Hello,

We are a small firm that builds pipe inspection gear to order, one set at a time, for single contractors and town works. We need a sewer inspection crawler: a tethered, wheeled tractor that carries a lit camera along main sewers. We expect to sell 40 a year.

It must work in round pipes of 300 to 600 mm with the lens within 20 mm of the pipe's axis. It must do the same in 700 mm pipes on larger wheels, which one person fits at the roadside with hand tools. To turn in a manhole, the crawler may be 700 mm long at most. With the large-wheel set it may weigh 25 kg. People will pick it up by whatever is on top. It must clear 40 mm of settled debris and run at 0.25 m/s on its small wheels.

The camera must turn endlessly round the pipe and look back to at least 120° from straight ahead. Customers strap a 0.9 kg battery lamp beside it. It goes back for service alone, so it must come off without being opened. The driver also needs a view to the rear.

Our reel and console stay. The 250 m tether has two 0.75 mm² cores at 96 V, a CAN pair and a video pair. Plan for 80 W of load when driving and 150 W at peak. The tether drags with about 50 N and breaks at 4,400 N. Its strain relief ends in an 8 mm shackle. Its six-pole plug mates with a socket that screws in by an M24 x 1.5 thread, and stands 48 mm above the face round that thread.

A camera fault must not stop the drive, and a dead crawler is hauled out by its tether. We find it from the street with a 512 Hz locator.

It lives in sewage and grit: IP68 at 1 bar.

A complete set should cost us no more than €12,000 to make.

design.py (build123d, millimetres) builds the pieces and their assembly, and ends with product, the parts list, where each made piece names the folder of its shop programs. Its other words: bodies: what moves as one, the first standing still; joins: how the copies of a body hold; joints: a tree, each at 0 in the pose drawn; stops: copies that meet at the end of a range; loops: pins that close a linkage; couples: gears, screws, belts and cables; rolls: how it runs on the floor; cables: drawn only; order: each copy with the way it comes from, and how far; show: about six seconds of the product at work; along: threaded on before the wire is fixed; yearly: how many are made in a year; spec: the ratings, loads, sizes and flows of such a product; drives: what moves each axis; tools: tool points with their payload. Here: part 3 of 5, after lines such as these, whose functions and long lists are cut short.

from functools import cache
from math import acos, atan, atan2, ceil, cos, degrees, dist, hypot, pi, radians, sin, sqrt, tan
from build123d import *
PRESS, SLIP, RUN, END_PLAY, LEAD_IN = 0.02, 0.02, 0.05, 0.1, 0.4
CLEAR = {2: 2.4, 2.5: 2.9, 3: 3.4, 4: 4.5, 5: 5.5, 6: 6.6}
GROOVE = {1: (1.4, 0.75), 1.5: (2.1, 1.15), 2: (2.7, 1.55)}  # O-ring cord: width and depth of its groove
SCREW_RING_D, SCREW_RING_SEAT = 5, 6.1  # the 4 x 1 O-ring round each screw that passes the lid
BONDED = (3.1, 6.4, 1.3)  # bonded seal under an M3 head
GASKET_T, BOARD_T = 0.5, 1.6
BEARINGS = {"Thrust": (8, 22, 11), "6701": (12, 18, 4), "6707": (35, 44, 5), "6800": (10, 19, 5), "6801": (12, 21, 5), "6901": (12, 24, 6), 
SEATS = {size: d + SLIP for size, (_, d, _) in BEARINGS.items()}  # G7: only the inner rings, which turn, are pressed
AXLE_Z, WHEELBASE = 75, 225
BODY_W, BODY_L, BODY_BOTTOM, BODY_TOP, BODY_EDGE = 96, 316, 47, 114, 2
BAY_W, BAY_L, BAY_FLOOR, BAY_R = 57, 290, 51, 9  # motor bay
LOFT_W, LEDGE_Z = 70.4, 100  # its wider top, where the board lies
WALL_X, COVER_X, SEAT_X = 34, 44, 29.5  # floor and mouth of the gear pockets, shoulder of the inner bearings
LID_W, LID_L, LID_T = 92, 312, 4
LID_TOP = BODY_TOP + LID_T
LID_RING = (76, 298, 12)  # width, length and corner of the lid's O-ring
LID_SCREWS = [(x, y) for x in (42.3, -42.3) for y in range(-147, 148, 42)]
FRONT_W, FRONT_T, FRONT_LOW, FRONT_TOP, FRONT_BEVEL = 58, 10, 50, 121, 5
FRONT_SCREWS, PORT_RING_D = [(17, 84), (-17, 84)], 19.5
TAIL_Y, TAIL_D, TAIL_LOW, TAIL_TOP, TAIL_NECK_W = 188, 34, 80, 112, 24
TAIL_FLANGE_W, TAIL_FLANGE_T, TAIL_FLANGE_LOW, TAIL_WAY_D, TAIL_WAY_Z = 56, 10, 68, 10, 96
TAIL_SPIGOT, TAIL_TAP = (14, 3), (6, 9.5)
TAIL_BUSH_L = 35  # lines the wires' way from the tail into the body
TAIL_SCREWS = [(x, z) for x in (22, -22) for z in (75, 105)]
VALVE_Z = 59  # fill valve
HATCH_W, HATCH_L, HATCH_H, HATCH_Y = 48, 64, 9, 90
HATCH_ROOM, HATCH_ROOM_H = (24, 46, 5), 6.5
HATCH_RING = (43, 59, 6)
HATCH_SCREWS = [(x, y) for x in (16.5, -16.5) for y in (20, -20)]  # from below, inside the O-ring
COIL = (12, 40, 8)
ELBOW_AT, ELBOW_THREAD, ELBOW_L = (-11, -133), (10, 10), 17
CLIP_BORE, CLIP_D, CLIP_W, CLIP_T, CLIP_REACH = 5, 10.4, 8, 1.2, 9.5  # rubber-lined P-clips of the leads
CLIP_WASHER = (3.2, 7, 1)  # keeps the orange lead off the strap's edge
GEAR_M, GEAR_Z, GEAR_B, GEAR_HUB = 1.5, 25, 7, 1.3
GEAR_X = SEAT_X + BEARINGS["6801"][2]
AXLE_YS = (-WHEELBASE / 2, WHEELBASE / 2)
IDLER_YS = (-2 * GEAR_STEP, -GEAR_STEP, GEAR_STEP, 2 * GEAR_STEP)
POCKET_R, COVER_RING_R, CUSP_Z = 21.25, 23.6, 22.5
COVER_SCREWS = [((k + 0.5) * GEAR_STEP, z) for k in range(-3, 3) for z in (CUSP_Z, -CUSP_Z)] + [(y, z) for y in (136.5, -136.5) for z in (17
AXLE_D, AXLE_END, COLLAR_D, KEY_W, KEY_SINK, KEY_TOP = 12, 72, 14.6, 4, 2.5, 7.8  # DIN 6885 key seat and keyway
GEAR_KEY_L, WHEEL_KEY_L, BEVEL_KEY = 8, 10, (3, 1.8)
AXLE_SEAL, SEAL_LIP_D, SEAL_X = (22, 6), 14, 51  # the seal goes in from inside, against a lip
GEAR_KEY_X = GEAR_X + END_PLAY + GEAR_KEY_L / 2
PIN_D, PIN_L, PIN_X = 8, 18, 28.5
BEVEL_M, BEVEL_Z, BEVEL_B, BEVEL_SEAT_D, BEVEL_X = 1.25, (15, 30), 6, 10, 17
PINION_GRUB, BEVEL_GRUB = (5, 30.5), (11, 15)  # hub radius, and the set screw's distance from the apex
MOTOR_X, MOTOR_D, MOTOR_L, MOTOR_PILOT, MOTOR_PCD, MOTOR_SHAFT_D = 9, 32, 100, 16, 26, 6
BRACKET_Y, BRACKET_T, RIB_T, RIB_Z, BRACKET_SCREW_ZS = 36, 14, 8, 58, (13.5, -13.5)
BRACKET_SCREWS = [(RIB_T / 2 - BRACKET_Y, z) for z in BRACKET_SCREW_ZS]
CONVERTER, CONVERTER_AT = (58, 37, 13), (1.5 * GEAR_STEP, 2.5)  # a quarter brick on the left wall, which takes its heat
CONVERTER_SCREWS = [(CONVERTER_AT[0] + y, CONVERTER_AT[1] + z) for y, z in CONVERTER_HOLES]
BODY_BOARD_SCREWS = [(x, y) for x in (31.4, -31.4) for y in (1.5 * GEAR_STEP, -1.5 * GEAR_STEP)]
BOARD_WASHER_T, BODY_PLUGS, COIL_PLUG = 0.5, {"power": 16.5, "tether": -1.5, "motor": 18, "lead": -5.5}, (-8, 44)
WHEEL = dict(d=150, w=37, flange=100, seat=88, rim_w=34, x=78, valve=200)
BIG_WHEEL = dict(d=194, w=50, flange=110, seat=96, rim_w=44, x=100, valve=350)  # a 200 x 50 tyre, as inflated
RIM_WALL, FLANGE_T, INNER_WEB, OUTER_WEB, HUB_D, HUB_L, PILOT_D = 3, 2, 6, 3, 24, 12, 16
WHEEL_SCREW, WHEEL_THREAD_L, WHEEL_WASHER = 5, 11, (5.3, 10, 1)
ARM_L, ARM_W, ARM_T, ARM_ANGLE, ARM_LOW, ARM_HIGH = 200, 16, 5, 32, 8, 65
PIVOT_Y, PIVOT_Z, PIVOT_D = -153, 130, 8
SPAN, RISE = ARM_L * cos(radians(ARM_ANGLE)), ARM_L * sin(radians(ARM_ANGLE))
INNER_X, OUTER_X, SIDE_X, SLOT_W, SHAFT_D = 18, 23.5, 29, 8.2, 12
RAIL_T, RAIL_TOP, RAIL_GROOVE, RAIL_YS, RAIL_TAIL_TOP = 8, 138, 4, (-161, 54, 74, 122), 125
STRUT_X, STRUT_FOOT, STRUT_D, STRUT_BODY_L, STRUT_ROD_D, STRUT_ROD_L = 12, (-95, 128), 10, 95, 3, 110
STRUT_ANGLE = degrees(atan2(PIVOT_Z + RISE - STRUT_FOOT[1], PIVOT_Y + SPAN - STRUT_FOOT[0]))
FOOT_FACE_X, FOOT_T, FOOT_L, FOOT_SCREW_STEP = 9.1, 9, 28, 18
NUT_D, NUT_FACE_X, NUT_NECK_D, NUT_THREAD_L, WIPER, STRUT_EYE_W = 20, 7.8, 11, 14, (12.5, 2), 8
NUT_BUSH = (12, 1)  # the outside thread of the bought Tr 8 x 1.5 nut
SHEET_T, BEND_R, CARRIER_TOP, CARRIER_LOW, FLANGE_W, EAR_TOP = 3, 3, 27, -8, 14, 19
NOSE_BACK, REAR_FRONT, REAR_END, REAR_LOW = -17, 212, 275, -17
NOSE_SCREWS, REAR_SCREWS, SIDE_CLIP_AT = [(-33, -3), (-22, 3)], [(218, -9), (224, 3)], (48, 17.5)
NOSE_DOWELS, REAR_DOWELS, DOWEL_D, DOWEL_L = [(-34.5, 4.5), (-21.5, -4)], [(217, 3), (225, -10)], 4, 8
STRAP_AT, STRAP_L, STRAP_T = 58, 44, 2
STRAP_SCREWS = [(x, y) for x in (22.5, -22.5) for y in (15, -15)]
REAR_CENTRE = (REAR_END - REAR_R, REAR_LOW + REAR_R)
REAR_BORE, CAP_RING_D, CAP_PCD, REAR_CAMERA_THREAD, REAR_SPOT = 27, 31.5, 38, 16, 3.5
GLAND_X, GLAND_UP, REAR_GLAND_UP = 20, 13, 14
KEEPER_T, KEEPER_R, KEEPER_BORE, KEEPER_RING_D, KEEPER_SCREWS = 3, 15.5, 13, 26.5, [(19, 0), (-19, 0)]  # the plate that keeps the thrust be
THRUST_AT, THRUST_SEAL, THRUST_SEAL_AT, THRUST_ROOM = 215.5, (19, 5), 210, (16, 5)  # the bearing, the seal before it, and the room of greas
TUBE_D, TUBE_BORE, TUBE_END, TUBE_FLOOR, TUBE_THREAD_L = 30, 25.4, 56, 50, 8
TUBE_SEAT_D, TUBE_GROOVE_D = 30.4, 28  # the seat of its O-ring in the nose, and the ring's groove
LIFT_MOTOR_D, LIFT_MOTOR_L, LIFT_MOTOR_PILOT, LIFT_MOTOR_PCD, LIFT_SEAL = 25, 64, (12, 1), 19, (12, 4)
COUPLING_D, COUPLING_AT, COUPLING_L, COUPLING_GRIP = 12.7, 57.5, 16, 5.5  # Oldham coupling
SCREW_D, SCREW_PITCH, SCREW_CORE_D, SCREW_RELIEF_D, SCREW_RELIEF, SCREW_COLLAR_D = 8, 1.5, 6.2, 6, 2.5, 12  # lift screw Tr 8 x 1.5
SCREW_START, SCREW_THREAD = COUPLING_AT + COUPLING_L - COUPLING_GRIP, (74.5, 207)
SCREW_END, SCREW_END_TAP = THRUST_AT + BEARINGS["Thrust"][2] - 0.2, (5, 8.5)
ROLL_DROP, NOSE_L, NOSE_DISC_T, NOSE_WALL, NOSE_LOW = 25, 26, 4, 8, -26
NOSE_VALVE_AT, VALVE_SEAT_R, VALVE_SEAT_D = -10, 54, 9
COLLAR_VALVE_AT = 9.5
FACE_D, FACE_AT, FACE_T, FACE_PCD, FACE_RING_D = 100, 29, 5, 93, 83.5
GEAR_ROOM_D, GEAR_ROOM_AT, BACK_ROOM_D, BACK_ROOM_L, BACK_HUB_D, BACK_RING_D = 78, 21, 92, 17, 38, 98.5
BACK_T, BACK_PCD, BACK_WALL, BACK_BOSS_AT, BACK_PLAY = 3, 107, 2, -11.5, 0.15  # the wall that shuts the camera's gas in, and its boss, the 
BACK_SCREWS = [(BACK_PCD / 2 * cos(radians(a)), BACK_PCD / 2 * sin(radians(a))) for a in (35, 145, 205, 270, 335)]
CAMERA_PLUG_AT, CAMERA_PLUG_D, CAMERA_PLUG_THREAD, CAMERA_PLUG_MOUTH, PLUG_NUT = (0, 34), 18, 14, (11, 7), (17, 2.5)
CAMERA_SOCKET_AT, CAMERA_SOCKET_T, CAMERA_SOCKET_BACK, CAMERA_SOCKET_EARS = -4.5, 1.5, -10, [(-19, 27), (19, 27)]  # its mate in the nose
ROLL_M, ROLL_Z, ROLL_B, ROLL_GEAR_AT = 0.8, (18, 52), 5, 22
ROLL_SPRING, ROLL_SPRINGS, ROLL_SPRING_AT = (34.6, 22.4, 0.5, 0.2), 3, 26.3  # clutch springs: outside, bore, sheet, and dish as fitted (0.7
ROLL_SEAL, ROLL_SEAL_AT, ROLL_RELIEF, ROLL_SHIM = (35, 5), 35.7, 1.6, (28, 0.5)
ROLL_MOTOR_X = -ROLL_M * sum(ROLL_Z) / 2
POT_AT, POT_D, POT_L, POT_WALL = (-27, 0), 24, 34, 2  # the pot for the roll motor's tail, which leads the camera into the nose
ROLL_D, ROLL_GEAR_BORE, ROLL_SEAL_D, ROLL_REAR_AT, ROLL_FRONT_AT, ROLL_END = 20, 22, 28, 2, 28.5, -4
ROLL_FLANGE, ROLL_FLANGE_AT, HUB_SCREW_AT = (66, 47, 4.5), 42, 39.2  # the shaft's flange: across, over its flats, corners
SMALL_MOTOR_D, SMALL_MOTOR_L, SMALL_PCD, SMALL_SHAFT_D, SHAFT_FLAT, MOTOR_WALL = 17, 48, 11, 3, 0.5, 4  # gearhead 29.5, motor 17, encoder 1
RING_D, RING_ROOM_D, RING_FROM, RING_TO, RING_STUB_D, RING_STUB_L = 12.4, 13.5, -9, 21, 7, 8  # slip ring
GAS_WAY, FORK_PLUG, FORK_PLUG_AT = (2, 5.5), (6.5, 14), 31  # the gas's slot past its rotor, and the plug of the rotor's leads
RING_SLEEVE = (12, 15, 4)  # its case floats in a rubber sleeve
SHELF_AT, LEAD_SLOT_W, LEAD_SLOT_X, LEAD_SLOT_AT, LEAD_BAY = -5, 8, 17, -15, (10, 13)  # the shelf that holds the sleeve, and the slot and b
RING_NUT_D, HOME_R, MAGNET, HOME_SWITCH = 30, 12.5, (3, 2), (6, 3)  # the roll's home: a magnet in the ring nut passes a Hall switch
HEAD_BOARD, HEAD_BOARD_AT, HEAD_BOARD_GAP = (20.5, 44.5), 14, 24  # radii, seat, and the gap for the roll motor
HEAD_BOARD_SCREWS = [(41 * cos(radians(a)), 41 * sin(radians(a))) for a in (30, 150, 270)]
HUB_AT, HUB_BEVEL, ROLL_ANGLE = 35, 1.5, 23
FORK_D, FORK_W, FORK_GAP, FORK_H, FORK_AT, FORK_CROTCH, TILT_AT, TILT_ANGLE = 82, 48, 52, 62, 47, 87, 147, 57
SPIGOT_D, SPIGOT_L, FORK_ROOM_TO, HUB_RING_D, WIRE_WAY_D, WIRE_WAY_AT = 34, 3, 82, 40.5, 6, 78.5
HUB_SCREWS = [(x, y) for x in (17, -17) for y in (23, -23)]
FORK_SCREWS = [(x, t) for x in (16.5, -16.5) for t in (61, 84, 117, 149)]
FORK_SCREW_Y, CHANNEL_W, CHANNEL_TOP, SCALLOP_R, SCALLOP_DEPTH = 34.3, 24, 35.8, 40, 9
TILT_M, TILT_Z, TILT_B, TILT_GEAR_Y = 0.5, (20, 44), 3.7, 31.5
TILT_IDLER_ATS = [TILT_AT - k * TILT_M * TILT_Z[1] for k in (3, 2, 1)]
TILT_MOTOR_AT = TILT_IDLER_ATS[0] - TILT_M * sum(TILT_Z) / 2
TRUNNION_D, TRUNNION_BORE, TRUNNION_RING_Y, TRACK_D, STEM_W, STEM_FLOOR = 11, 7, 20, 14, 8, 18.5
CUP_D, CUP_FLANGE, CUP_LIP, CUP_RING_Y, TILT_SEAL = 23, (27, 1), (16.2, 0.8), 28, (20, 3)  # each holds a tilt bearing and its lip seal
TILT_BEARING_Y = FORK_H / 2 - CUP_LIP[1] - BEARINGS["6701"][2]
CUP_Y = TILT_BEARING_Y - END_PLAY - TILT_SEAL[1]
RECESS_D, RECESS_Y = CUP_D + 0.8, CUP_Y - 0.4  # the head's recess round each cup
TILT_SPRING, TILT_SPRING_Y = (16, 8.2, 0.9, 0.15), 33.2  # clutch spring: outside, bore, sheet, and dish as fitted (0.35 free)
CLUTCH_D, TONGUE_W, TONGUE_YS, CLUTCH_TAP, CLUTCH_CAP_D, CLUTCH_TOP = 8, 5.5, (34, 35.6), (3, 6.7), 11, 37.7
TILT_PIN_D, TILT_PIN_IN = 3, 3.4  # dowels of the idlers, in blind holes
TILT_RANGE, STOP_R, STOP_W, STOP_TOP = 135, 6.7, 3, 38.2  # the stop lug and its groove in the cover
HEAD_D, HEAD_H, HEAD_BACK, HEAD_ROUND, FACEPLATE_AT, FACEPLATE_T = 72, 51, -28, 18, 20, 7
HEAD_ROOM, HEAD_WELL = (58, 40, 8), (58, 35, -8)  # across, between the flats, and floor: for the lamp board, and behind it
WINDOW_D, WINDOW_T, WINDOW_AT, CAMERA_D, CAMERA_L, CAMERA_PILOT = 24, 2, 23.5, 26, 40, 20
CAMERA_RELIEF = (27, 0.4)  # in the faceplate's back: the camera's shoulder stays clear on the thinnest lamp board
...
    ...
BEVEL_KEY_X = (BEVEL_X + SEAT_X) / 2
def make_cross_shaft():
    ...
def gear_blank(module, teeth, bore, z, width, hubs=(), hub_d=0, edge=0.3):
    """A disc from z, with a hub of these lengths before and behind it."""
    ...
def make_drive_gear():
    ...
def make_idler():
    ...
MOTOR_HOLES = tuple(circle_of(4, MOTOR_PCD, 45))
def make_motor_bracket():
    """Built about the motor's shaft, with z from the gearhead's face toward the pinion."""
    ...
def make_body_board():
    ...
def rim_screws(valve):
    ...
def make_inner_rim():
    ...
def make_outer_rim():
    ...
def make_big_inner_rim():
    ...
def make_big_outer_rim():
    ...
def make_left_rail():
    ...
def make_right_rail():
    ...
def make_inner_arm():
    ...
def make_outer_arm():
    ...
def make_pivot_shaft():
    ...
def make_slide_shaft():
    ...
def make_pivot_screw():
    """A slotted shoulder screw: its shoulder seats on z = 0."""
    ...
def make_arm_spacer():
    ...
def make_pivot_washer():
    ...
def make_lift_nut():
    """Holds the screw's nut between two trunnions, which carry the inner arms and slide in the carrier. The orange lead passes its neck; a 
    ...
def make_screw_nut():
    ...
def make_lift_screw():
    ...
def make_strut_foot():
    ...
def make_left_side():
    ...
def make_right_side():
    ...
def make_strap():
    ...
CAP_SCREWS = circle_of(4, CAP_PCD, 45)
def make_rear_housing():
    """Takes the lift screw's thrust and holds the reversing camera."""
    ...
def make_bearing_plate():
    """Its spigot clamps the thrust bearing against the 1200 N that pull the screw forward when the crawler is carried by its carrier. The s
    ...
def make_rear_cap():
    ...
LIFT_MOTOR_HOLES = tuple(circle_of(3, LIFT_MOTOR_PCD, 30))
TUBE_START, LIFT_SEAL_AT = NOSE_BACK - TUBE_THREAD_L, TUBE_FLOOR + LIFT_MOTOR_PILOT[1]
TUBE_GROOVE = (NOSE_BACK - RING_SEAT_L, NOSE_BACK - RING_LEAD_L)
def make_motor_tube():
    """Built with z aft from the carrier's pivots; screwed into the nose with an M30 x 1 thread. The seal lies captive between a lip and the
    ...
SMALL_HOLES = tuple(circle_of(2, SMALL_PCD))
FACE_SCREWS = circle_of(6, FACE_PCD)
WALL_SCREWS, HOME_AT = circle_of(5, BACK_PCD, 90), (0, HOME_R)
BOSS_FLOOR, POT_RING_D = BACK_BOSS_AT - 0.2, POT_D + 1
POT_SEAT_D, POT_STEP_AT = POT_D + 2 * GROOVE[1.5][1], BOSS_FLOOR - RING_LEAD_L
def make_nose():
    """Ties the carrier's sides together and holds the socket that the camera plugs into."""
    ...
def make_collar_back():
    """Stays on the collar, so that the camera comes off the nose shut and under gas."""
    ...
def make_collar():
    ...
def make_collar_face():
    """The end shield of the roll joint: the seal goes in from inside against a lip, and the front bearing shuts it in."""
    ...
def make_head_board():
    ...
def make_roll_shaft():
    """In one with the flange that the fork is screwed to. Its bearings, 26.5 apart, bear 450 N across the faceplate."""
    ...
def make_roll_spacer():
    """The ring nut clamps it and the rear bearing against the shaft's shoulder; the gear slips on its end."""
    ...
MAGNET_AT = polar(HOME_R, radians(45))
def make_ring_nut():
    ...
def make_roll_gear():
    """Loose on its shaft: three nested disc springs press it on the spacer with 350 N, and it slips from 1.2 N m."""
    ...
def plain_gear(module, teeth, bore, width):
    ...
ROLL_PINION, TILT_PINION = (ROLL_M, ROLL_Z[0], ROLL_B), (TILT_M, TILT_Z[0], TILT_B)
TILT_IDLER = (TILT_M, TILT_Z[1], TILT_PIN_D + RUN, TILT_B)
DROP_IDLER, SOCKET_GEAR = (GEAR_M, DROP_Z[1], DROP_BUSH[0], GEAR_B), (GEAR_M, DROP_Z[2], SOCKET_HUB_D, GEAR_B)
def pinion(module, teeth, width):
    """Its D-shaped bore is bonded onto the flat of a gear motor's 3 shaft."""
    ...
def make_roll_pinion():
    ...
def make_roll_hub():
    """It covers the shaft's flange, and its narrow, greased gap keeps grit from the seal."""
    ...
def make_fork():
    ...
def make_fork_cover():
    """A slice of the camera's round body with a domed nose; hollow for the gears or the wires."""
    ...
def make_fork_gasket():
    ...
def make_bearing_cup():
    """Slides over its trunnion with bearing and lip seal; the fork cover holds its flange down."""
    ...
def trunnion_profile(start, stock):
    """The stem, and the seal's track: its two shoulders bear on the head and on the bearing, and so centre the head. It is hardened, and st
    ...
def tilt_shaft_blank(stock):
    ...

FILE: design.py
def make_tilt_shaft():
    """The driven trunnion. Its flat stem and tongue clock the stop lug to the head; its thread also takes a puller."""
    with BuildPart() as p:
        add(tilt_shaft_blank(0))
        cut(top(RECESS_Y), disc(TRACK_D) - obround(TRUNNION_D + PRESS, STEM_W + PRESS), RECESS_Y - STEM_FLOOR)
        cut(top(TONGUE_YS[1]), disc(TRACK_D) - obround(CLUTCH_D - 2 * RUN, TONGUE_W - SLIP), TONGUE_YS[1] - TONGUE_YS[0])
    return p.part


def trunnion(stock):
    """The hollow one, for the wires and the gas."""
    start, (width, depth) = HEAD_WELL[1] / 2, GROOVE[1]
    with BuildPart() as p:
        turn([(TRUNNION_BORE, start), *trunnion_profile(start, stock), (TRUNNION_BORE + 2, TILT_GEAR_Y), (TRUNNION_BORE, TILT_GEAR_Y - 1)])
        cut(top(TRUNNION_RING_Y + width / 2), disc(TRACK_D, TRUNNION_D - 2 * depth), width)
    return p.part


def make_trunnion():
    return trunnion(0)


def tilt_gear_blank():
    face = TILT_GEAR_Y + TILT_B
    with BuildPart() as p:
        add(gear_blank(TILT_M, TILT_Z[1], CLUTCH_D, TILT_GEAR_Y, TILT_B, edge=0.1))
        drill(top(face), [(0, 0)], TILT_SPRING[0] + 1, face - TILT_SPRING_Y)
    return p.part


def make_tilt_gear():
    """Loose on its shaft: a disc spring presses it on the shoulder with some 800 N, set by the cap's screw to slip at 1 N m."""
    with BuildPart() as p:
        add(tilt_gear_blank())
        cut_teeth(TILT_M, TILT_Z[1], TILT_GEAR_Y, TILT_B)
    return p.part


CLUTCH_CAP_Y, CLUTCH_POCKET_Y = TILT_SPRING_Y + TILT_SPRING[2] + TILT_SPRING[3], TONGUE_YS[1] + 0.3


def make_clutch_cap():
    """Keyed on the tilt shaft's tongue, so its lug finds the head's true zero after the clutch has slipped."""
    with BuildPart() as p:
        with BuildSketch() as s:
            Circle(CLUTCH_CAP_D / 2)
            add(hull((0, 0, STOP_W / 2), (STOP_R, 0, STOP_W / 2)))
            fillet(s.vertices().filter_by(lambda v: 0 < v.X < CLUTCH_CAP_D / 2 and abs(v.Y) > 1), 1.6)
        pad(top(CLUTCH_CAP_Y), s.sketch, CLUTCH_TOP - CLUTCH_CAP_Y)
        cut(top(CLUTCH_POCKET_Y), obround(CLUTCH_D, TONGUE_W + SLIP), CLUTCH_TOP - CLUTCH_CAP_Y)
        countersink(top(CLUTCH_TOP), [(0, 0)], 3, CLUTCH_TOP - CLUTCH_CAP_Y)
    return p.part


def make_tilt_pinion():
    return pinion(*TILT_PINION)


def make_tilt_idler():
    return plain_gear(*TILT_IDLER)


HEAD_FRONT = FACEPLATE_AT - 0.85 * GASKET_T


def head_blank():
    with BuildPart() as p:
        turn([(0, HEAD_BACK), (HEAD_D, HEAD_BACK, HEAD_ROUND), (HEAD_D, HEAD_FRONT), (0, HEAD_FRONT)])
    return p.part


def head_room():
    return flatted(*HEAD_ROOM[:2], 5.5)


def make_head():
    """Built about the tilt axis, looking along z."""
    _, flats, floor = HEAD_WELL
    with BuildPart() as p:
        add(head_blank())
        Box(2 * HEAD_D, HEAD_H, 2 * HEAD_D, mode=Mode.INTERSECT)
        # The rooms, the recesses for the bearing cups and the seats of both trunnions
        cut(top(HEAD_FRONT), head_room(), HEAD_FRONT - HEAD_ROOM[2])
        cut(top(HEAD_FRONT), flatted(*HEAD_WELL[:2], 5.5), HEAD_FRONT - floor)
        drill(top(floor), [(0, 0)], CAMERA_D + 6, floor - HEAD_BACK - 3)
        tap(top(HEAD_FRONT), FACEPLATE_SCREWS, 2, 6.5)
        for y, back in ((HEAD_H / 2, True), (-HEAD_H / 2, False)):
            drill(front(y), [(0, 0)], RECESS_D, HEAD_H / 2 - RECESS_Y, back)
        cut(front(STEM_FLOOR), Rot(0, 0, 90) * obround(TRUNNION_D, STEM_W), RECESS_Y - STEM_FLOOR)
        drill(front(-RECESS_Y), [(0, 0)], TRUNNION_D, RECESS_Y - flats / 2, lead_in=0.3)
    return p.part


FACEPLATE_FRONT = FACEPLATE_AT + FACEPLATE_T


def make_faceplate():
    with BuildPart() as p:
        turn([(0, FACEPLATE_AT), (HEAD_D, FACEPLATE_AT), (HEAD_D, FACEPLATE_FRONT - 1.2), (HEAD_D - 2.4, FACEPLATE_FRONT), (0, FACEPLATE_FRONT)])
        Box(2 * HEAD_D, HEAD_H, 2 * HEAD_D, mode=Mode.INTERSECT)
        face = top(FACEPLATE_FRONT)
        drill(face, [(0, 0)], CAMERA_PILOT, FACEPLATE_T)
        drill(top(FACEPLATE_AT), [(0, 0)], *CAMERA_RELIEF, back=True)
        drill(face, [(0, 0)], WINDOW_D + 0.1, FACEPLATE_FRONT - WINDOW_AT)
        drill(face, [(0, 0)], WINDOW_D + 4, 1.2, lead_in=1)
        drill(face, LEDS, 7, FACEPLATE_T)
        drill(face, LEDS, LED_D, FACEPLATE_FRONT - LED_AT)
        drill(face, LASERS, LASER_D + LASER_PLAY, FACEPLATE_T)
        drill(face, FACEPLATE_SCREWS, CLEAR[2], FACEPLATE_T)
        drill(face, FACEPLATE_SCREWS, 4.2, 2.2)
        tap(top(FACEPLATE_AT), LAMP_BOARD_SCREWS, 2, 3.8, back=True)
    return p.part


def make_head_gasket():
    with BuildPart() as p:
        pad(top(0), flatted(HEAD_D, HEAD_H) - head_room(), GASKET_T)
        drill(top(GASKET_T), FACEPLATE_SCREWS, CLEAR[2], GASKET_T)
    return p.part


def make_lamp_board():
    """Lies flat on the faceplate, which takes the heat of its LEDs."""
    with BuildPart() as p:
        pad(top(0), flatted(HEAD_ROOM[0] - 1, HEAD_ROOM[1] - 1, 5), BOARD_T)
        drill(top(BOARD_T), [(0, 0)], CAMERA_D + 1, BOARD_T)
        for x, y in LASERS:
            cut(top(BOARD_T), hull((x, y, 3.5), (1.5 * x, y, 3.5)), BOARD_T)
        drill(top(BOARD_T), LAMP_BOARD_SCREWS, 2.2, BOARD_T)
    return p.part


# ---------------------------------------------------------------- cradle: its housings are built about a wheel's axis, z outward

SPINE_HOLES = [(way * (CRADLE_AXLE_Y - x), CRADLE_AXLE_Z + up) for way in (1, -1) for x, up in CASE_MOUNTS]
SPINE_LOCKS = [(way * (CASE_X - GUIDE_NECK[1]), SPINE_HOLES[0][1]) for way in (1, -1)]
SOCKET_AT, IDLER_AT = (DROP_Y, DROP_UP), polar(DROP_STEPS[0], radians(IDLER_ANGLE))
CASE_SEAT = CASE_MOUTH + 0.85 * GASKET_T
WHEEL_SHAFT = (DROP_GEAR_X - GEAR_HUB, CASE_MOUTH + 0.8, BIG_WHEEL["x"] - INNER_WEB)

def make_spine():
    (waist, straight), high = SPINE_WAIST, SPINE_TOP + SPINE_FILLET
    quarter = [(waist, straight, 60), (CASE_X, SPINE_PAD), (CASE_X, SPINE_END)]
    half = [(q[0], -q[1], *q[2:]) for q in reversed(quarter)] + quarter
    with BuildPart() as p:
        pad(top(SPINE_LOW), outline(half + [(-q[0], *q[1:]) for q in reversed(half)]), high - SPINE_LOW)
        # The deck sweeps up into the four housings
        cut(front(-SPINE_END), rounded(2 * CASE_X - 2, 4 * SPINE_FILLET, SPINE_FILLET, (0, SPINE_TOP + 2 * SPINE_FILLET)), 2 * SPINE_END)
        for turned in SIDES:
            cut(top(SPINE_TOP), turned * hull(*SPINE_WINDOW), SPINE_TOP - SPINE_LOW)
        # Each housing plugs in by two pins, and a set screw in the end face locks the outer one
        for way in (1, -1):
            drill(side(way * CASE_X), SPINE_HOLES, GUIDE_D, GUIDE_OUT + 0.5, back=way < 0, lead_in=LEAD_IN)
            drill(front(way * SPINE_END), SPINE_LOCKS, 5, SPINE_END - SPINE_HOLES[0][0], back=way > 0)
    return p.part


def make_guide_pin():
    """Pressed into its housing. With the set screws slack, the housings of one side pull off, wheels and all, to let the crawler in."""
    (neck, at, width), tight, free, end = GUIDE_NECK, GUIDE_D + PRESS, GUIDE_D - RUN, CASE_X - GUIDE_OUT
    with BuildPart() as p:
        turn([(0, end), (free - 2, end), (free, end + 1.5), (free, CASE_X - 0.3), (tight, CASE_X), (tight, CASE_X + GUIDE_IN - 0.4), (tight - 0.8, CASE_X + GUIDE_IN), (0, CASE_X + GUIDE_IN)])
        cut(top(CASE_X - at + width / 2), disc(tight + 1, neck), width)
    return p.part


def case_outline():
    return hull((0, 0, CASE_R), CASE_FOOT, (*SOCKET_AT, CASE_TOP_R))


def gear_pocket():
    wheel, idler = [tip_d(GEAR_M, teeth) / 2 + 1 for teeth in DROP_Z[:2]]
    return hull((0, 0, wheel), (*IDLER_AT, idler), (*SOCKET_AT, BEARINGS["6707"][1] / 2 + 0.8))


def make_drop_housing():
    """Front left and rear right. Its gears run in grease, behind a gasket and three lip seals."""
    inner_seat = WHEEL_SHAFT[0] - BEARINGS["6801"][2]
    with BuildPart() as p:
        pad(top(CASE_X), case_outline(), CASE_MOUTH - CASE_X)
        fillet(p.edges().group_by(Axis.Z)[0], CASE_EDGE)
        drill(top(CASE_X), [SOCKET_AT], *SOCKET_SEAL, back=True, lead_in=0.3)
        # Gear pocket and seats
        cut(top(CASE_MOUTH), gear_pocket(), CASE_MOUTH - CASE_FLOOR)
        drill(top(CASE_FLOOR), [SOCKET_AT], SEATS["6707"], CASE_FLOOR - SOCKET_BEARING_X, lead_in=0.3)
        drill(top(CASE_FLOOR), [SOCKET_AT], SOCKET_SEAL[0] - 2, CASE_FLOOR - CASE_X)
        drill(top(CASE_FLOOR), [(0, 0)], SEATS["6801"], CASE_FLOOR - inner_seat, lead_in=LEAD_IN)
        drill(top(CASE_FLOOR), [(0, 0)], 18, CASE_FLOOR - inner_seat + 1)
        drill(top(CASE_FLOOR), [IDLER_AT], DROP_PIN[0] - PRESS, CASE_FLOOR - DROP_PIN_X)
        drill(top(CASE_MOUTH), [CASE_DOWEL], DOWEL_D - PRESS, DOWEL_L - (CASE_LID_X - CASE_MOUTH))
        tap(top(CASE_MOUTH), CASE_SCREWS, 2.5, 5.8)
        drill(top(CASE_X), CASE_MOUNTS, GUIDE_D, GUIDE_IN, back=True, lead_in=0.3)
    return p.part


def make_mirrored_drop_housing():
    """Rear left and front right."""
    with BuildPart() as p:
        add(mirror(make_drop_housing(), Plane.YZ, mode=Mode.PRIVATE))
    return p.part


def make_drop_gasket():
    with BuildPart() as p:
        pad(top(0), case_outline() - gear_pocket(), GASKET_T)
        drill(top(GASKET_T), CASE_SCREWS, CLEAR[2.5], GASKET_T)
        drill(top(GASKET_T), [CASE_DOWEL], DOWEL_D + 0.4, GASKET_T)
    return p.part


def make_drop_cover():
    """Located by a dowel and by the idler's pin. Both its seals go in from inside, against a lip."""
    seat_end = WHEEL_SHAFT[1] + BEARINGS["6901"][2]
    with BuildPart() as p:
        pad(top(CASE_SEAT), case_outline(), CASE_LID_X - CASE_SEAT)
        pad(top(CASE_LID_X), disc(CASE_BOSS_D), CASE_BOSS_X - CASE_LID_X)
        pad(top(CASE_LID_X), hull((*IDLER_AT, DROP_PIN[0]), (*SOCKET_AT, HUB_SEAL[0] / 2 + 3)), CASE_PAD_X - CASE_LID_X)
        drill(top(CASE_SEAT), [(0, 0)], SEATS["6901"], seat_end - CASE_SEAT, back=True, lead_in=LEAD_IN)
        drill(top(seat_end), [(0, 0)], *AXLE_SEAL, back=True, lead_in=0.3)
        drill(top(CASE_BOSS_X), [(0, 0)], SEAL_LIP_D, CASE_BOSS_X - CASE_SEAT)
        drill(top(CASE_SEAT), [SOCKET_AT], *HUB_SEAL, back=True, lead_in=0.3)
        drill(top(CASE_PAD_X), [SOCKET_AT], SOCKET_TRACK_D + 1, CASE_PAD_X - CASE_SEAT)
        drill(top(CASE_SEAT), [IDLER_AT], DROP_PIN[0] + SLIP, HUB_SEAL[1], back=True)
        drill(top(CASE_LID_X), [CASE_DOWEL], DOWEL_D + SLIP, CASE_LID_X - CASE_SEAT)
        countersink(top(CASE_LID_X), CASE_SCREWS, 2.5, CASE_LID_X - CASE_SEAT)
    return p.part


def make_mirrored_drop_cover():
    with BuildPart() as p:
        add(mirror(make_drop_cover(), Plane.YZ, mode=Mode.PRIVATE))
    return p.part


def socket_cup(stock):
    """Turns round the boss of the crawler's side cover, in a bearing that carries the crawler; its keyed bore takes the 12 axle with its DIN 6885 key.
    The outside is hardened, and stock is left on the two seal tracks and the gear's seat to grind."""
    d, mouth, flange, bore = BEARINGS["6707"][0] + PRESS / 2, CASE_X + 0.3, SOCKET_BEARING_X + BEARINGS["6707"][2], SOCKET_STUB_D
    with BuildPart() as p:
        outside = [(d - 0.6, mouth), (d + 2 * stock, mouth + 0.5 + stock), (d + 2 * stock, flange), (d + 2.5, flange), (d + 2.5, CASE_FLOOR), (SOCKET_HUB_D + 3, CASE_FLOOR), (SOCKET_HUB_D + 3, DROP_GEAR_X)]
        seat, track = SOCKET_HUB_D + 2 * PRESS + 2 * stock, SOCKET_TRACK_D + 2 * stock
        hub = [(seat, DROP_GEAR_X), (seat, CASE_MOUTH - 0.4 - stock), (track, CASE_MOUTH - stock), (track, AXLE_END - 0.4 - stock), (SOCKET_TRACK_D - 0.5, AXLE_END)]
        inside = [(bore, AXLE_END), (bore, SOCKET_FLOOR + 0.6), (bore + 1.2, SOCKET_FLOOR), (SOCKET_BORE, SOCKET_FLOOR), (SOCKET_BORE, mouth + 1), (SOCKET_BORE + 2, mouth)]
        turn([*outside, *hub, *inside])
        keyway(SOCKET_FLOOR, AXLE_END - SOCKET_FLOOR, SOCKET_KEYWAY)
    return p.part


def make_socket_cup():
    return socket_cup(0)


def make_socket_gear():
    return plain_gear(*SOCKET_GEAR)


def make_drop_idler():
    return plain_gear(*DROP_IDLER)


def wheel_gear_blank():
    return gear_blank(GEAR_M, DROP_Z[0], AXLE_D, DROP_GEAR_X, GEAR_B, (GEAR_HUB, 0), COLLAR_D + 2)


def make_wheel_gear():
    with BuildPart() as p:
        add(wheel_gear_blank())
        keyway(WHEEL_SHAFT[0], GEAR_HUB + GEAR_B)
        cut_teeth(GEAR_M, DROP_Z[0], DROP_GEAR_X, GEAR_B)
    return p.part


def make_wheel_shaft():
    return stub_axle(*WHEEL_SHAFT, 0)


# ---------------------------------------------------------------- places


def across(x, y, z, way=1):
    """z along an axle, outward on that side."""
    return Plane((way * x, y, z), x_dir=(0, way, 0), z_dir=(way, 0, 0)).location


def aft(x, y, z):
    return Plane((x, y, z), x_dir=(-1, 0, 0), z_dir=(0, 1, 0)).location


def forward(x, y, z):
    return Plane((x, y, z), x_dir=(1, 0, 0), z_dir=(0, -1, 0)).location


def upward(y, at):
    """In the fork: z along the tilt axis, x forward."""
    return Plane((0, y, at), x_dir=(0, 0, 1), z_dir=(0, 1, 0)).location


def on(frame, plane, points, back=False):
    return [frame * mouth for mouth in mouths(plane, points, back)]


def lift_by(z):
    return Pos(0, 0, z)


def sunk(cord):
    """How far an O-ring's middle lies under the face of its groove."""
    return GROOVE[cord][1] - cord / 2


HERE, WAYS = Location(), (1, -1)
TOP_Z, SLIDE_Y, NUT_AT = PIVOT_Z + RISE, PIVOT_Y + SPAN, SPAN - NUT_THREAD_L / 2
CROSS = (PIVOT_Y + SPAN / 2, PIVOT_Z + RISE / 2)
FLANKS = [turned * across(0, 0, AXLE_Z) for turned in SIDES]
AXLES = [flank_ * Pos(y, 0) for flank_ in FLANKS for y in AXLE_YS]  # left front, left rear, right rear, right front
IDLERS = [flank_ * Pos(y, 0) for flank_ in FLANKS for y in IDLER_YS]
MOTORS = [turned * aft(MOTOR_X, -BRACKET_Y, AXLE_Z) for turned in SIDES]
PINIONS = [turned * forward(MOTOR_X, 0, AXLE_Z) for turned in SIDES]
WHEELS = [axle * lift_by(WHEEL["x"]) for axle in AXLES]
HATCH = Pos(0, HATCH_Y, LID_TOP)
BODY_BOARD_AT = lift_by(LEDGE_Z + BOARD_WASHER_T)
CONVERTER_SEAT = FLANKS[0] * Pos(*CONVERTER_AT, BAY_W / 2)
CARRIER, SCREW = Pos(0, PIVOT_Y, TOP_Z), aft(0, PIVOT_Y, TOP_Z)
STRAP_CLIP = CARRIER * Plane((STRAP_SCREWS[3][0], STRAP_AT + STRAP_SCREWS[3][1], CARRIER_TOP - SHEET_T - CLIP_WASHER[2]), x_dir=(0, -1, 0), z_dir=(0, 0, -1)).location
SIDE_CLIP = CARRIER * across(SIDE_X, *SIDE_CLIP_AT) * Rot(0, 180, 0)
REAR_CAMERA = CARRIER * aft(0, REAR_END - REAR_SPOT, REAR_CENTRE[1])
CAPS = [across(SIDE_X, PIVOT_Y + REAR_CENTRE[0], TOP_Z + REAR_CENTRE[1], way) for way in WAYS]
COLLAR = forward(0, PIVOT_Y + NOSE_BACK - NOSE_L, TOP_Z - ROLL_DROP)
ROLL_MOTOR = COLLAR * Pos(ROLL_MOTOR_X, 0, GEAR_ROOM_AT - MOTOR_WALL) * Rot(0, 0, 90)
PINION_TURN = Rot(0, 0, 180 / ROLL_Z[0] - 90)
FORK = COLLAR * Rot(0, 0, ROLL_ANGLE)
FORK_SIDES = [FORK * turned for turned in SIDES]
TILT_MOTOR = FORK * upward(FORK_H / 2 - MOTOR_WALL, TILT_MOTOR_AT) * Rot(0, 0, 90)
HEAD = FORK * lift_by(TILT_AT) * Rot(0, TILT_ANGLE, 0)
TILT_GEAR = FORK * upward(0, TILT_AT) * Rot(0, 0, round(TILT_ANGLE * TILT_Z[1] / 360) * 360 / TILT_Z[1])
TILT_SHAFT, CUPS = HEAD * upward(0, 0), [frame * upward(0, TILT_AT) for frame in FORK_SIDES]
CRADLE = Pos(*CRADLE_AT)
CORNERS = [CRADLE * turned * across(0, -hand * CRADLE_AXLE_Y, CRADLE_AXLE_Z) for hand in WAYS for turned in SIDES]  # left front, right rear, left rear, right front
HANDS = (1, 1, -1, -1)
MESH_ANGLE = degrees(atan2(SOCKET_AT[1] - IDLER_AT[1], SOCKET_AT[0] - IDLER_AT[0]))  # from the idler to the socket
SOCKET_TURN = MESH_ANGLE + 180 + ((MESH_ANGLE - IDLER_ANGLE) * DROP_Z[1] + 180) / DROP_Z[2]


def in_cases(points, z=0, angle=90):
    """These places in each of the four drop housings, turned to that angle; both are mirrored in the mirrored ones."""
    return [corner * Pos(hand * x, y, z) * Rot(0, 0, 90 - hand * (90 - angle)) for corner, hand in zip(CORNERS, HANDS) for x, y in points]


WHEEL_SHAFTS = [shaft * Rot(0, 0, teeth * 360 / DROP_Z[0]) for shaft, teeth in zip(in_cases([(0, 0)], 0, IDLER_ANGLE), (4, 4, 1, 1))]
DROP_IDLERS, SOCKETS = in_cases([IDLER_AT], 0, IDLER_ANGLE), in_cases([SOCKET_AT], 0, SOCKET_TURN)
BIG_WHEELS = [shaft * lift_by(BIG_WHEEL["x"]) for shaft in WHEEL_SHAFTS]

if __name__ == "__main__":
    inner_rim_, outer_rim_, tyre, valve = make_inner_rim(), make_outer_rim(), make_tyre(**WHEEL), make_valve(**WHEEL)
    big_inner, big_outer, big_tyre, big_valve = make_big_inner_rim(), make_big_outer_rim(), make_tyre(**BIG_WHEEL, blocks=True), make_valve(**BIG_WHEEL)
    small_motor = gearmotor(SMALL_MOTOR_D, SMALL_MOTOR_L, 5, 1, SMALL_SHAFT_D, 2, SMALL_HOLES)
    copies = lambda piece, places: [place * piece for place in places]
    shifted = lambda places, z: [place * lift_by(z) for place in places]
    each = lambda frames, plane, points, back=False: [place for frame in frames for place in on(frame, plane, points, back)]
    grub = lambda frames, r, z: each(frames, front(r), [(0, z)], back=True)
    keyed = lambda frames, z, r=AXLE_D / 2 - KEY_SINK: [frame * Pos(r, 0, z) for frame in frames]
    wheel_face = OUTER_WEB + 0.2
    inner_bearings = shifted(AXLES + FLANKS, SEAT_X) + shifted(FLANKS, COVER_X) + shifted(CORNERS, WHEEL_SHAFT[0] - BEARINGS["6801"][2])
    outer_bearings, pinion_bearings = shifted(AXLES, COVER_X) + shifted(CORNERS, WHEEL_SHAFT[1]), shifted(PINIONS, BRACKET_Y - BRACKET_T)
    on_sides = lambda x, points: [place for way in WAYS for place in on(CARRIER, side(way * x), points, way < 0)]

    assembly = Compound(children=[
        # Tractor
        HERE * make_body(),  # Body-1
        *copies(make_side_cover(), FLANKS),  # Side cover
        *copies(laid_ring(scallops(COVER_RING_R), 2), shifted(FLANKS, COVER_X - sunk(2))),  # Side O-ring
        *copies(flat_screw(4, 10), each(FLANKS, top(BODY_W / 2), COVER_SCREWS)),  # Cover screw
        *copies(outer_ring("6801"), inner_bearings),  # 6801 outer ring
        *copies(inner_ring("6801"), inner_bearings),  # 6801 inner ring
        *copies(outer_ring("6901"), outer_bearings),  # 6901 outer ring
        *copies(inner_ring("6901"), outer_bearings),  # 6901 inner ring
        *copies(sleeve(AXLE_D, *AXLE_SEAL), shifted(AXLES, SEAL_X) + shifted(CORNERS, WHEEL_SHAFT[1] + BEARINGS["6901"][2])),  # Axle seal
        *copies(make_axle(), AXLES),  # Axle
        *copies(make_cross_shaft(), FLANKS),  # Cross shaft
        *copies(make_drive_gear(), AXLES + FLANKS),  # Drive gear
        *copies(key(KEY_W, GEAR_KEY_L), keyed(AXLES + FLANKS, GEAR_KEY_X) + keyed(WHEEL_SHAFTS, GEAR_KEY_X - GEAR_X + WHEEL_SHAFT[0])),  # Gear key
        *copies(make_idler(), IDLERS),  # Idler
        *copies(sleeve(PIN_D + RUN, AXLE_D, 9.6), shifted(IDLERS, WALL_X + 0.2)),  # Idler bush
        *copies(dowel(PIN_D, PIN_L), shifted(IDLERS, PIN_X)),  # Idler dowel
        *copies(make_bevel_wheel(), shifted(FLANKS, MOTOR_X)),  # Bevel wheel
        *copies(key(BEVEL_KEY[0], WHEEL_KEY_L), keyed(FLANKS, BEVEL_KEY_X, BEVEL_SEAT_D / 2 - BEVEL_KEY[1])),  # Bevel key
        *copies(set_screw(3, 6), grub(shifted(FLANKS, MOTOR_X), *BEVEL_GRUB)),  # Bevel set screw
        *copies(make_bevel_pinion(), PINIONS),  # Bevel pinion
        *copies(outer_ring("6800"), pinion_bearings),  # 6800 outer ring
        *copies(inner_ring("6800"), pinion_bearings),  # 6800 inner ring
        *copies(set_screw(3, 3), each(PINIONS, front(GRUB_TOP), [(0, PINION_GRUB[1])], True) + on(SCREW, front(GRUB_TOP), [(0, COUPLING_AT + z) for z in COUPLING_GRUBS], True)),  # Set screw
        *copies(gearmotor(MOTOR_D, MOTOR_L, MOTOR_PILOT, 2, MOTOR_SHAFT_D, 3, MOTOR_HOLES), MOTORS),  # Drive motor
        *copies(motor_shaft(MOTOR_SHAFT_D, 21, 17.5), MOTORS),  # Drive motor shaft
        *copies(make_motor_bracket(), MOTORS),  # Motor bracket
        *copies(button_screw(3, 20), each(MOTORS, top(BRACKET_T), MOTOR_HOLES)),  # Motor screw
        *copies(flat_screw(3, 12), each(FLANKS, top(WALL_X), BRACKET_SCREWS)),  # Bracket screw
        CONVERTER_SEAT * make_converter(),  # Converter-1
        *copies(flat_screw(3, 10), on(FLANKS[0], top(WALL_X), CONVERTER_SCREWS)),  # Converter screw
        BODY_BOARD_AT * make_body_board(),  # Body board-1
        *copies(sleeve(2.7, 6, BOARD_WASHER_T), on(HERE, top(LEDGE_Z), BODY_BOARD_SCREWS)),  # Board washer
        *copies(button_screw(2.5, 6), on(BODY_BOARD_AT, top(BOARD_T), BODY_BOARD_SCREWS) + on(COLLAR, top(HEAD_BOARD_AT - BOARD_T), HEAD_BOARD_SCREWS, True)),  # Board screw
        forward(0, -END_Y, 0) * make_front_plate(),  # Front plate-1
        aft(0, END_Y - sunk(1.5), TAIL_WAY_Z) * o_ring(PORT_RING_D),  # Port O-ring-1
        *copies(cap_screw(5, 12), on(HERE, front(5 - END_Y - FRONT_T), FRONT_SCREWS)),  # Front screw
        HERE * make_tail(),  # Tail-1
        *copies(cap_screw(TAIL_TAP[0], 18), on(HERE, front(END_Y + TAIL_FLANGE_T), TAIL_SCREWS, True)),  # Tail screw
        aft(0, BAY_L / 2, TAIL_WAY_Z) * sleeve(TAIL_WAY_D - 2, TAIL_WAY_D, TAIL_BUSH_L),  # Tail bush-1
        Pos(0, TAIL_Y, TAIL_TOP) * make_socket(),  # Tether socket-1
        aft(0, END_Y, VALVE_Z) * make_fill_valve(),  # Fill valve-1
        HERE * make_lid(),  # Lid-1
        lift_by(BODY_TOP - sunk(2)) * laid_ring(rounded(*LID_RING), 2),  # Lid O-ring-1
        *copies(button_screw(4, 10), on(HERE, top(LID_TOP), LID_SCREWS)),  # Lid screw
        HATCH * make_hatch(),  # Hatch-1
        HATCH * lift_by(sunk(1.5)) * laid_ring(rounded(*HATCH_RING), 1.5),  # Hatch O-ring-1
        *copies(flat_screw(3, 8), on(HATCH, top(-LID_T), HATCH_SCREWS, True)),  # Hatch screw
        HATCH * lift_by(HATCH_ROOM_H - COIL[2]) * make_coil(),  # Locating coil-1
        Pos(*ELBOW_AT, LID_TOP) * make_elbow(),  # Elbow gland-1
        Pos(*ELBOW_AT, BODY_TOP - 5) * nut(ELBOW_THREAD[0], 17, 5),  # Elbow nut-1
        # Wheels of the crawler and of the cradle
        *copies(inner_rim_, WHEELS),  # Inner rim
        *copies(outer_rim_, WHEELS),  # Outer rim
        *copies(tyre, WHEELS),  # Tyre
        *copies(valve, [wheel * Rot(0, 0, WHEEL["valve"]) for wheel in WHEELS]),  # Tyre valve
        *copies(big_inner, BIG_WHEELS),  # Big inner rim
        *copies(big_outer, BIG_WHEELS),  # Big outer rim
        *copies(big_tyre, [corner * lift_by(BIG_WHEEL["x"]) for corner in CORNERS]),  # Big tyre
        *copies(big_valve, [wheel * Rot(0, 0, BIG_WHEEL["valve"]) for wheel in BIG_WHEELS]),  # Big tyre valve
        *copies(button_screw(4, 8), each(WHEELS, top(OUTER_WEB), rim_screws(WHEEL["valve"])) + each(BIG_WHEELS, top(OUTER_WEB), rim_screws(BIG_WHEEL["valve"]))),  # Rim screw
        *copies(key(KEY_W, WHEEL_KEY_L), keyed(WHEELS + BIG_WHEELS, -INNER_WEB - HUB_L / 2)),  # Wheel key
        *copies(sleeve(*WHEEL_WASHER), shifted(WHEELS + BIG_WHEELS, wheel_face)),  # Wheel washer
        *copies(button_screw(WHEEL_SCREW, 20), shifted(WHEELS + BIG_WHEELS, wheel_face + WHEEL_WASHER[2])),  # Wheel screw
        # Lift
        HERE * make_left_rail(),  # Left rail-1
        HERE * make_right_rail(),  # Right rail-1
        HERE * make_strut_foot(),  # Strut foot-1
        *copies(flat_screw(3, 10), on(HERE, top(BODY_TOP), RAIL_SCREWS + FOOT_SCREWS, True)),  # Rail screw
        *copies(o_ring(SCREW_RING_D, 1), on(HERE, top(LID_TOP + sunk(1)), RAIL_SCREWS + FOOT_SCREWS + RAIL_BOLTS)),  # Rail O-ring
        *copies(sleeve(*BONDED), on(HERE, top(RAIL_TOP), RAIL_BOLTS)),  # Rail bolt seal
        *copies(button_screw(3, 25), on(HERE, top(RAIL_TOP + BONDED[2]), RAIL_BOLTS)),  # Rail bolt
        *copies(make_inner_arm(), [across(x, PIVOT_Y, PIVOT_Z) * Rot(0, 0, ARM_ANGLE) for x in (INNER_X, -INNER_X - ARM_T)]),  # Inner arm
        *copies(make_outer_arm(), [across(x, PIVOT_Y, TOP_Z) * Rot(0, 0, -ARM_ANGLE) for x in (OUTER_X, -OUTER_X - ARM_T)]),  # Outer arm
        across(0, PIVOT_Y, PIVOT_Z) * make_pivot_shaft(),  # Pivot shaft-1
        across(0, SLIDE_Y, PIVOT_Z) * make_slide_shaft(),  # Slide shaft-1
        *copies(make_arm_spacer(), [across(INNER_X + ARM_T + 0.2, *at, way) for at in ((PIVOT_Y, PIVOT_Z), (SLIDE_Y, TOP_Z)) for way in WAYS]),  # Arm spacer
        *copies(make_pivot_screw(), [across(x + ARM_T, *at, way) for x, at in ((INNER_X, CROSS), (OUTER_X, (PIVOT_Y, TOP_Z))) for way in WAYS] + [across(FOOT_FACE_X, *STRUT_FOOT)]),  # Pivot screw
        *copies(make_pivot_washer(), [across(SIDE_X + SHEET_T + 0.1, PIVOT_Y, TOP_Z, way) for way in WAYS]),  # Pivot washer
        across(0, SLIDE_Y, TOP_Z) * make_lift_nut(),  # Lift nut-1
        SCREW * lift_by(NUT_AT) * Rot(0, 0, 360 * (NUT_AT - SCREW_THREAD[0]) / SCREW_PITCH) * make_screw_nut(),  # Screw nut-1
        Pos(0, SLIDE_Y, TOP_Z + NUT_BUSH[0] / 2 + 4) * set_screw(3, 4),  # Nut set screw-1
        *copies(sleeve(SCREW_D, *WIPER), [frame(0, SLIDE_Y, TOP_Z) * lift_by(NUT_THREAD_L / 2) for frame in (aft, forward)]),  # Wiper
        across(STRUT_X, SLIDE_Y, TOP_Z) * Rot(0, 0, STRUT_ANGLE) * make_strut_body(),  # Gas strut-1
        across(STRUT_X, *STRUT_FOOT) * Rot(0, 0, STRUT_ANGLE) * make_strut_rod(),  # Gas strut rod-1
        # Carrier
        CARRIER * make_left_side(),  # Left side-1
        CARRIER * make_right_side(),  # Right side-1
        *copies(button_screw(4, 8), on_sides(SIDE_X + SHEET_T, NOSE_SCREWS + REAR_SCREWS)),  # Carrier screw
        *copies(dowel(DOWEL_D, DOWEL_L), on_sides(SIDE_X + SHEET_T - DOWEL_L, NOSE_DOWELS + REAR_DOWELS)),  # Carrier dowel
        CARRIER * Pos(0, STRAP_AT, CARRIER_TOP) * make_strap(),  # Strap-1
        *copies(button_screw(3, 5), on(CARRIER * Pos(0, STRAP_AT), top(CARRIER_TOP + STRAP_T), STRAP_SCREWS[:3])),  # Strap screw
        *copies(make_clip(), [STRAP_CLIP, SIDE_CLIP]),  # Cable clip
        STRAP_CLIP * lift_by(-CLIP_WASHER[2]) * sleeve(*CLIP_WASHER),  # Clip washer-1
        *copies(button_screw(3, 10), [clip * Pos(0, 0, -wall) * Rot(180, 0, 0) for clip, wall in ((STRAP_CLIP, CLIP_WASHER[2] + SHEET_T + STRAP_T), (SIDE_CLIP, SHEET_T))]),  # Clip screw
        *copies(nut(3, 5.5, 2.4), shifted([STRAP_CLIP, SIDE_CLIP], CLIP_T)),  # Clip nut
        CARRIER * make_rear_housing(),  # Rear housing-1
        *copies(make_rear_cap(), CAPS),  # Rear cap
        *copies(o_ring(CAP_RING_D), shifted(CAPS, -sunk(1.5))),  # Cap O-ring
        *copies(flat_screw(2, 6), each(CAPS, top(SHEET_T), CAP_SCREWS)),  # Cap screw
        REAR_CAMERA * make_rear_camera(),  # Reversing camera-1
        REAR_CAMERA * nut(REAR_CAMERA_THREAD, 19, 4),  # Camera nut-1
        *copies(make_gland(), [*[CARRIER * aft(way * GLAND_X, NOSE_BACK, GLAND_UP) for way in WAYS], CARRIER * forward(GLAND_X, REAR_FRONT, REAR_GLAND_UP)]),  # Cable gland
        SCREW * make_motor_tube(),  # Motor tube-1

        SCREW * lift_by(sum(TUBE_GROOVE) / 2) * o_ring(TUBE_GROOVE_D + 1.5),  # Tube O-ring-1
        SCREW * lift_by(LIFT_SEAL_AT) * sleeve(MOTOR_SHAFT_D, *LIFT_SEAL),  # Lift seal-1
        SCREW * lift_by(TUBE_FLOOR) * gearmotor(LIFT_MOTOR_D, LIFT_MOTOR_L, *LIFT_MOTOR_PILOT, MOTOR_SHAFT_D, 3, LIFT_MOTOR_HOLES),  # Lift motor-1
        SCREW * lift_by(TUBE_FLOOR) * motor_shaft(MOTOR_SHAFT_D, COUPLING_AT + COUPLING_GRIP - TUBE_FLOOR, COUPLING_GRIP - 0.5),  # Lift motor shaft-1
        *copies(sleeve(*BONDED), on(SCREW, top(TUBE_END), LIFT_MOTOR_HOLES)),  # Motor screw seal
        *copies(cap_screw(3, 12), on(SCREW, top(TUBE_END + BONDED[2]), LIFT_MOTOR_HOLES)),  # Lift motor screw
        SCREW * make_lift_screw(),  # Lift screw-1
        SCREW * lift_by(COUPLING_AT) * make_coupling(),  # Coupling-1
        SCREW * lift_by(THRUST_AT) * outer_ring("Thrust"),  # Thrust outer ring-1
        SCREW * lift_by(THRUST_AT) * inner_ring("Thrust"),  # Thrust inner ring-1
        SCREW * lift_by(THRUST_AT + BEARINGS["Thrust"][2]) * sleeve(*WHEEL_WASHER),  # Thrust washer-1
        SCREW * lift_by(THRUST_AT + BEARINGS["Thrust"][2] + WHEEL_WASHER[2]) * button_screw(SCREW_END_TAP[0], 8),  # Thrust screw-1
        SCREW * make_bearing_plate(),  # Bearing plate-1
        SCREW * lift_by(THRUST_SEAL_AT) * sleeve(SCREW_COLLAR_D, *THRUST_SEAL),  # Thrust seal-1
        SCREW * lift_by(REAR_FRONT + sunk(1.5)) * o_ring(KEEPER_RING_D),  # Plate O-ring-1
        *copies(flat_screw(3, 8), on(SCREW, top(REAR_FRONT - KEEPER_T), KEEPER_SCREWS, True)),  # Plate screw
        # Collar and roll joint
        COLLAR * make_nose(),  # Nose-1
        *copies(make_camera_valve(), on(COLLAR, front(VALVE_SEAT_R), [(0, NOSE_VALVE_AT)], True) + on(COLLAR, side(-VALVE_SEAT_R), [(0, COLLAR_VALVE_AT)], True)),  # Camera valve
        COLLAR * make_camera_socket(),  # Camera socket-1
        *copies(button_screw(2.5, 6), on(COLLAR, top(CAMERA_SOCKET_AT + CAMERA_SOCKET_T), CAMERA_SOCKET_EARS)),  # Socket screw
        COLLAR * lift_by(-sunk(1.5)) * o_ring(BACK_RING_D),  # Nose O-ring-1
        COLLAR * Pos(*POT_AT, POT_STEP_AT - GROOVE[1.5][0] / 2) * o_ring(POT_RING_D),  # Pot O-ring-1
        COLLAR * make_collar_back(),  # Collar back-1
        *copies(flat_screw(2.5, 8), on(COLLAR, top(0), WALL_SCREWS, True)),  # Back screw
        COLLAR * Pos(*CAMERA_PLUG_AT) * make_camera_plug(),  # Camera plug-1
        COLLAR * Pos(*CAMERA_PLUG_AT, -PLUG_NUT[1]) * nut(CAMERA_PLUG_THREAD, *PLUG_NUT),  # Plug nut-1
        COLLAR * Pos(*HOME_AT, SHELF_AT - HOME_SWITCH[1]) * sleeve(0, *HOME_SWITCH),  # Home switch-1
        COLLAR * make_collar(),  # Collar-1
        COLLAR * lift_by(BACK_T + sunk(1.5)) * o_ring(BACK_RING_D),  # Back O-ring-1
        *copies(button_screw(3, 16), on(COLLAR, top(-NOSE_DISC_T), BACK_SCREWS, True)),  # Nose screw
        COLLAR * make_collar_face(),  # Collar face-1
        COLLAR * lift_by(FACE_AT - sunk(1.5)) * o_ring(FACE_RING_D),  # Face O-ring-1
        *copies(flat_screw(2.5, 10), on(COLLAR, top(FACE_AT + FACE_T), FACE_SCREWS)),  # Face screw
        COLLAR * lift_by(ROLL_SEAL_AT) * sleeve(ROLL_SEAL_D, *ROLL_SEAL),  # Roll seal-1
        COLLAR * lift_by(ROLL_FRONT_AT) * outer_ring("6805"),  # 6805 outer ring-1
        COLLAR * lift_by(ROLL_FRONT_AT) * inner_ring("6805"),  # 6805 inner ring-1
        COLLAR * lift_by(ROLL_REAR_AT) * outer_ring("6804"),  # 6804 outer ring-1
        COLLAR * lift_by(ROLL_REAR_AT) * inner_ring("6804"),  # 6804 inner ring-1
        COLLAR * lift_by(ROLL_FRONT_AT - ROLL_SHIM[1]) * sleeve(ROLL_GEAR_BORE, *ROLL_SHIM),  # Roll shim-1
        ROLL_MOTOR * small_motor,  # Roll motor-1
        ROLL_MOTOR * PINION_TURN * motor_shaft(SMALL_SHAFT_D, 10, 5.2),  # Roll motor shaft-1
        *copies(flat_screw(2, 8), each([ROLL_MOTOR, TILT_MOTOR], top(MOTOR_WALL), SMALL_HOLES)),  # Small motor screw
        ROLL_MOTOR * lift_by(ROLL_GEAR_AT - GEAR_ROOM_AT + MOTOR_WALL) * PINION_TURN * make_roll_pinion(),  # Roll pinion-1
        COLLAR * make_roll_gear(),  # Roll gear-1
        *copies(disc_spring(*ROLL_SPRING), [COLLAR * lift_by(ROLL_SPRING_AT + k * ROLL_SPRING[2]) for k in range(ROLL_SPRINGS)]),  # Roll spring
        COLLAR * lift_by(ROLL_REAR_AT + BEARINGS["6804"][2]) * make_roll_spacer(),  # Roll spacer-1
        COLLAR * lift_by(HEAD_BOARD_AT) * Rot(0, 180, 0) * make_head_board(),  # Head board-1
        FORK * make_roll_shaft(),  # Roll shaft-1
        FORK * make_ring_nut(),  # Ring nut-1
        FORK * Pos(*MAGNET_AT, ROLL_END) * sleeve(0, *MAGNET),  # Home magnet-1
        COLLAR * lift_by(RING_FROM - 0.5) * sleeve(*RING_SLEEVE),  # Slip ring sleeve-1
        COLLAR * lift_by(RING_FROM) * sleeve(0, RING_D, RING_TO - RING_FROM),  # Slip ring-1
        COLLAR * lift_by(RING_TO) * sleeve(0, RING_STUB_D - RUN, RING_STUB_L),  # Slip ring rotor-1
        FORK * lift_by(FORK_PLUG_AT) * sleeve(0, *FORK_PLUG),  # Fork plug-1
        FORK * make_roll_hub(),  # Roll hub-1
        FORK * lift_by(FORK_AT + sunk(1.5)) * o_ring(HUB_RING_D),  # Hub O-ring-1
        *copies(cap_screw(4, 16), on(FORK, top(HUB_SCREW_AT), HUB_SCREWS, True)),  # Hub screw
        # Fork and head
        FORK * make_fork(),  # Fork-1
        *copies(make_fork_cover(), FORK_SIDES),  # Fork cover
        *copies(make_fork_gasket(), [frame * front(FORK_H / 2 + GASKET_T).location for frame in FORK_SIDES]),  # Fork gasket
        *copies(cap_screw(2.5, 8), each(FORK_SIDES, front(FORK_SCREW_Y), FORK_SCREWS, True)),  # Fork screw
        *copies(make_bearing_cup(), CUPS),  # Bearing cup
        *copies(o_ring(CUP_D - 1, 1), shifted(CUPS, CUP_RING_Y)),  # Cup O-ring
        *copies(sleeve(TRACK_D, *TILT_SEAL), shifted(CUPS, CUP_Y)),  # Tilt seal
        *copies(outer_ring("6701"), shifted(CUPS, TILT_BEARING_Y)),  # 6701 outer ring
        *copies(inner_ring("6701"), shifted(CUPS, TILT_BEARING_Y)),  # 6701 inner ring
        TILT_MOTOR * small_motor,  # Tilt motor-1
        TILT_MOTOR * Rot(0, 0, -90) * motor_shaft(SMALL_SHAFT_D, 8.2, 3.9),  # Tilt motor shaft-1
        FORK * upward(TILT_GEAR_Y, TILT_MOTOR_AT) * make_tilt_pinion(),  # Tilt pinion-1
        *copies(make_tilt_idler(), [FORK * upward(TILT_GEAR_Y, at) * Rot(0, 0, (k + 1) * 180 / TILT_Z[1]) for k, at in enumerate(TILT_IDLER_ATS)]),  # Tilt idler
        *copies(dowel(TILT_PIN_D, 8), [FORK * upward(FORK_H / 2 - TILT_PIN_IN, at) for at in TILT_IDLER_ATS]),  # Tilt dowel
        TILT_GEAR * make_tilt_gear(),  # Tilt gear-1
        TILT_SHAFT * make_tilt_shaft(),  # Tilt shaft-1
        TILT_SHAFT * lift_by(TILT_SPRING_Y) * disc_spring(*TILT_SPRING),  # Tilt spring-1
        TILT_SHAFT * make_clutch_cap(),  # Clutch cap-1
        TILT_SHAFT * lift_by(CLUTCH_TOP) * flat_screw(3, 8),  # Clutch screw-1
        CUPS[1] * make_trunnion(),  # Trunnion-1
        CUPS[1] * lift_by(TRUNNION_RING_Y) * o_ring(TRUNNION_D - 1, 1),  # Trunnion O-ring-1
        CUPS[1] * lift_by(HEAD_WELL[1] / 2) * sleeve(TRUNNION_BORE - 1, TRUNNION_BORE + 4 * PRESS, 13),  # Cable bush-1
        HEAD * make_head(),  # Head-1
        HEAD * make_faceplate(),  # Faceplate-1
        HEAD * lift_by(FACEPLATE_AT - GASKET_T) * make_head_gasket(),  # Head gasket-1
        *copies(cap_screw(2, 10), on(HEAD, top(FACEPLATE_FRONT - 2.2), FACEPLATE_SCREWS)),  # Faceplate screw
        HEAD * lift_by(WINDOW_AT) * sleeve(0, WINDOW_D, WINDOW_T),  # Window-1
        HEAD * lift_by(FACEPLATE_AT) * make_camera(),  # Camera-1
        *copies(make_lens(), on(HEAD, top(LED_AT), LEDS)),  # Lamp lens
        *copies(sleeve(0, LASER_D, LASER_L), on(HEAD, top(FACEPLATE_FRONT - 0.8 - LASER_L), LASERS)),  # Laser
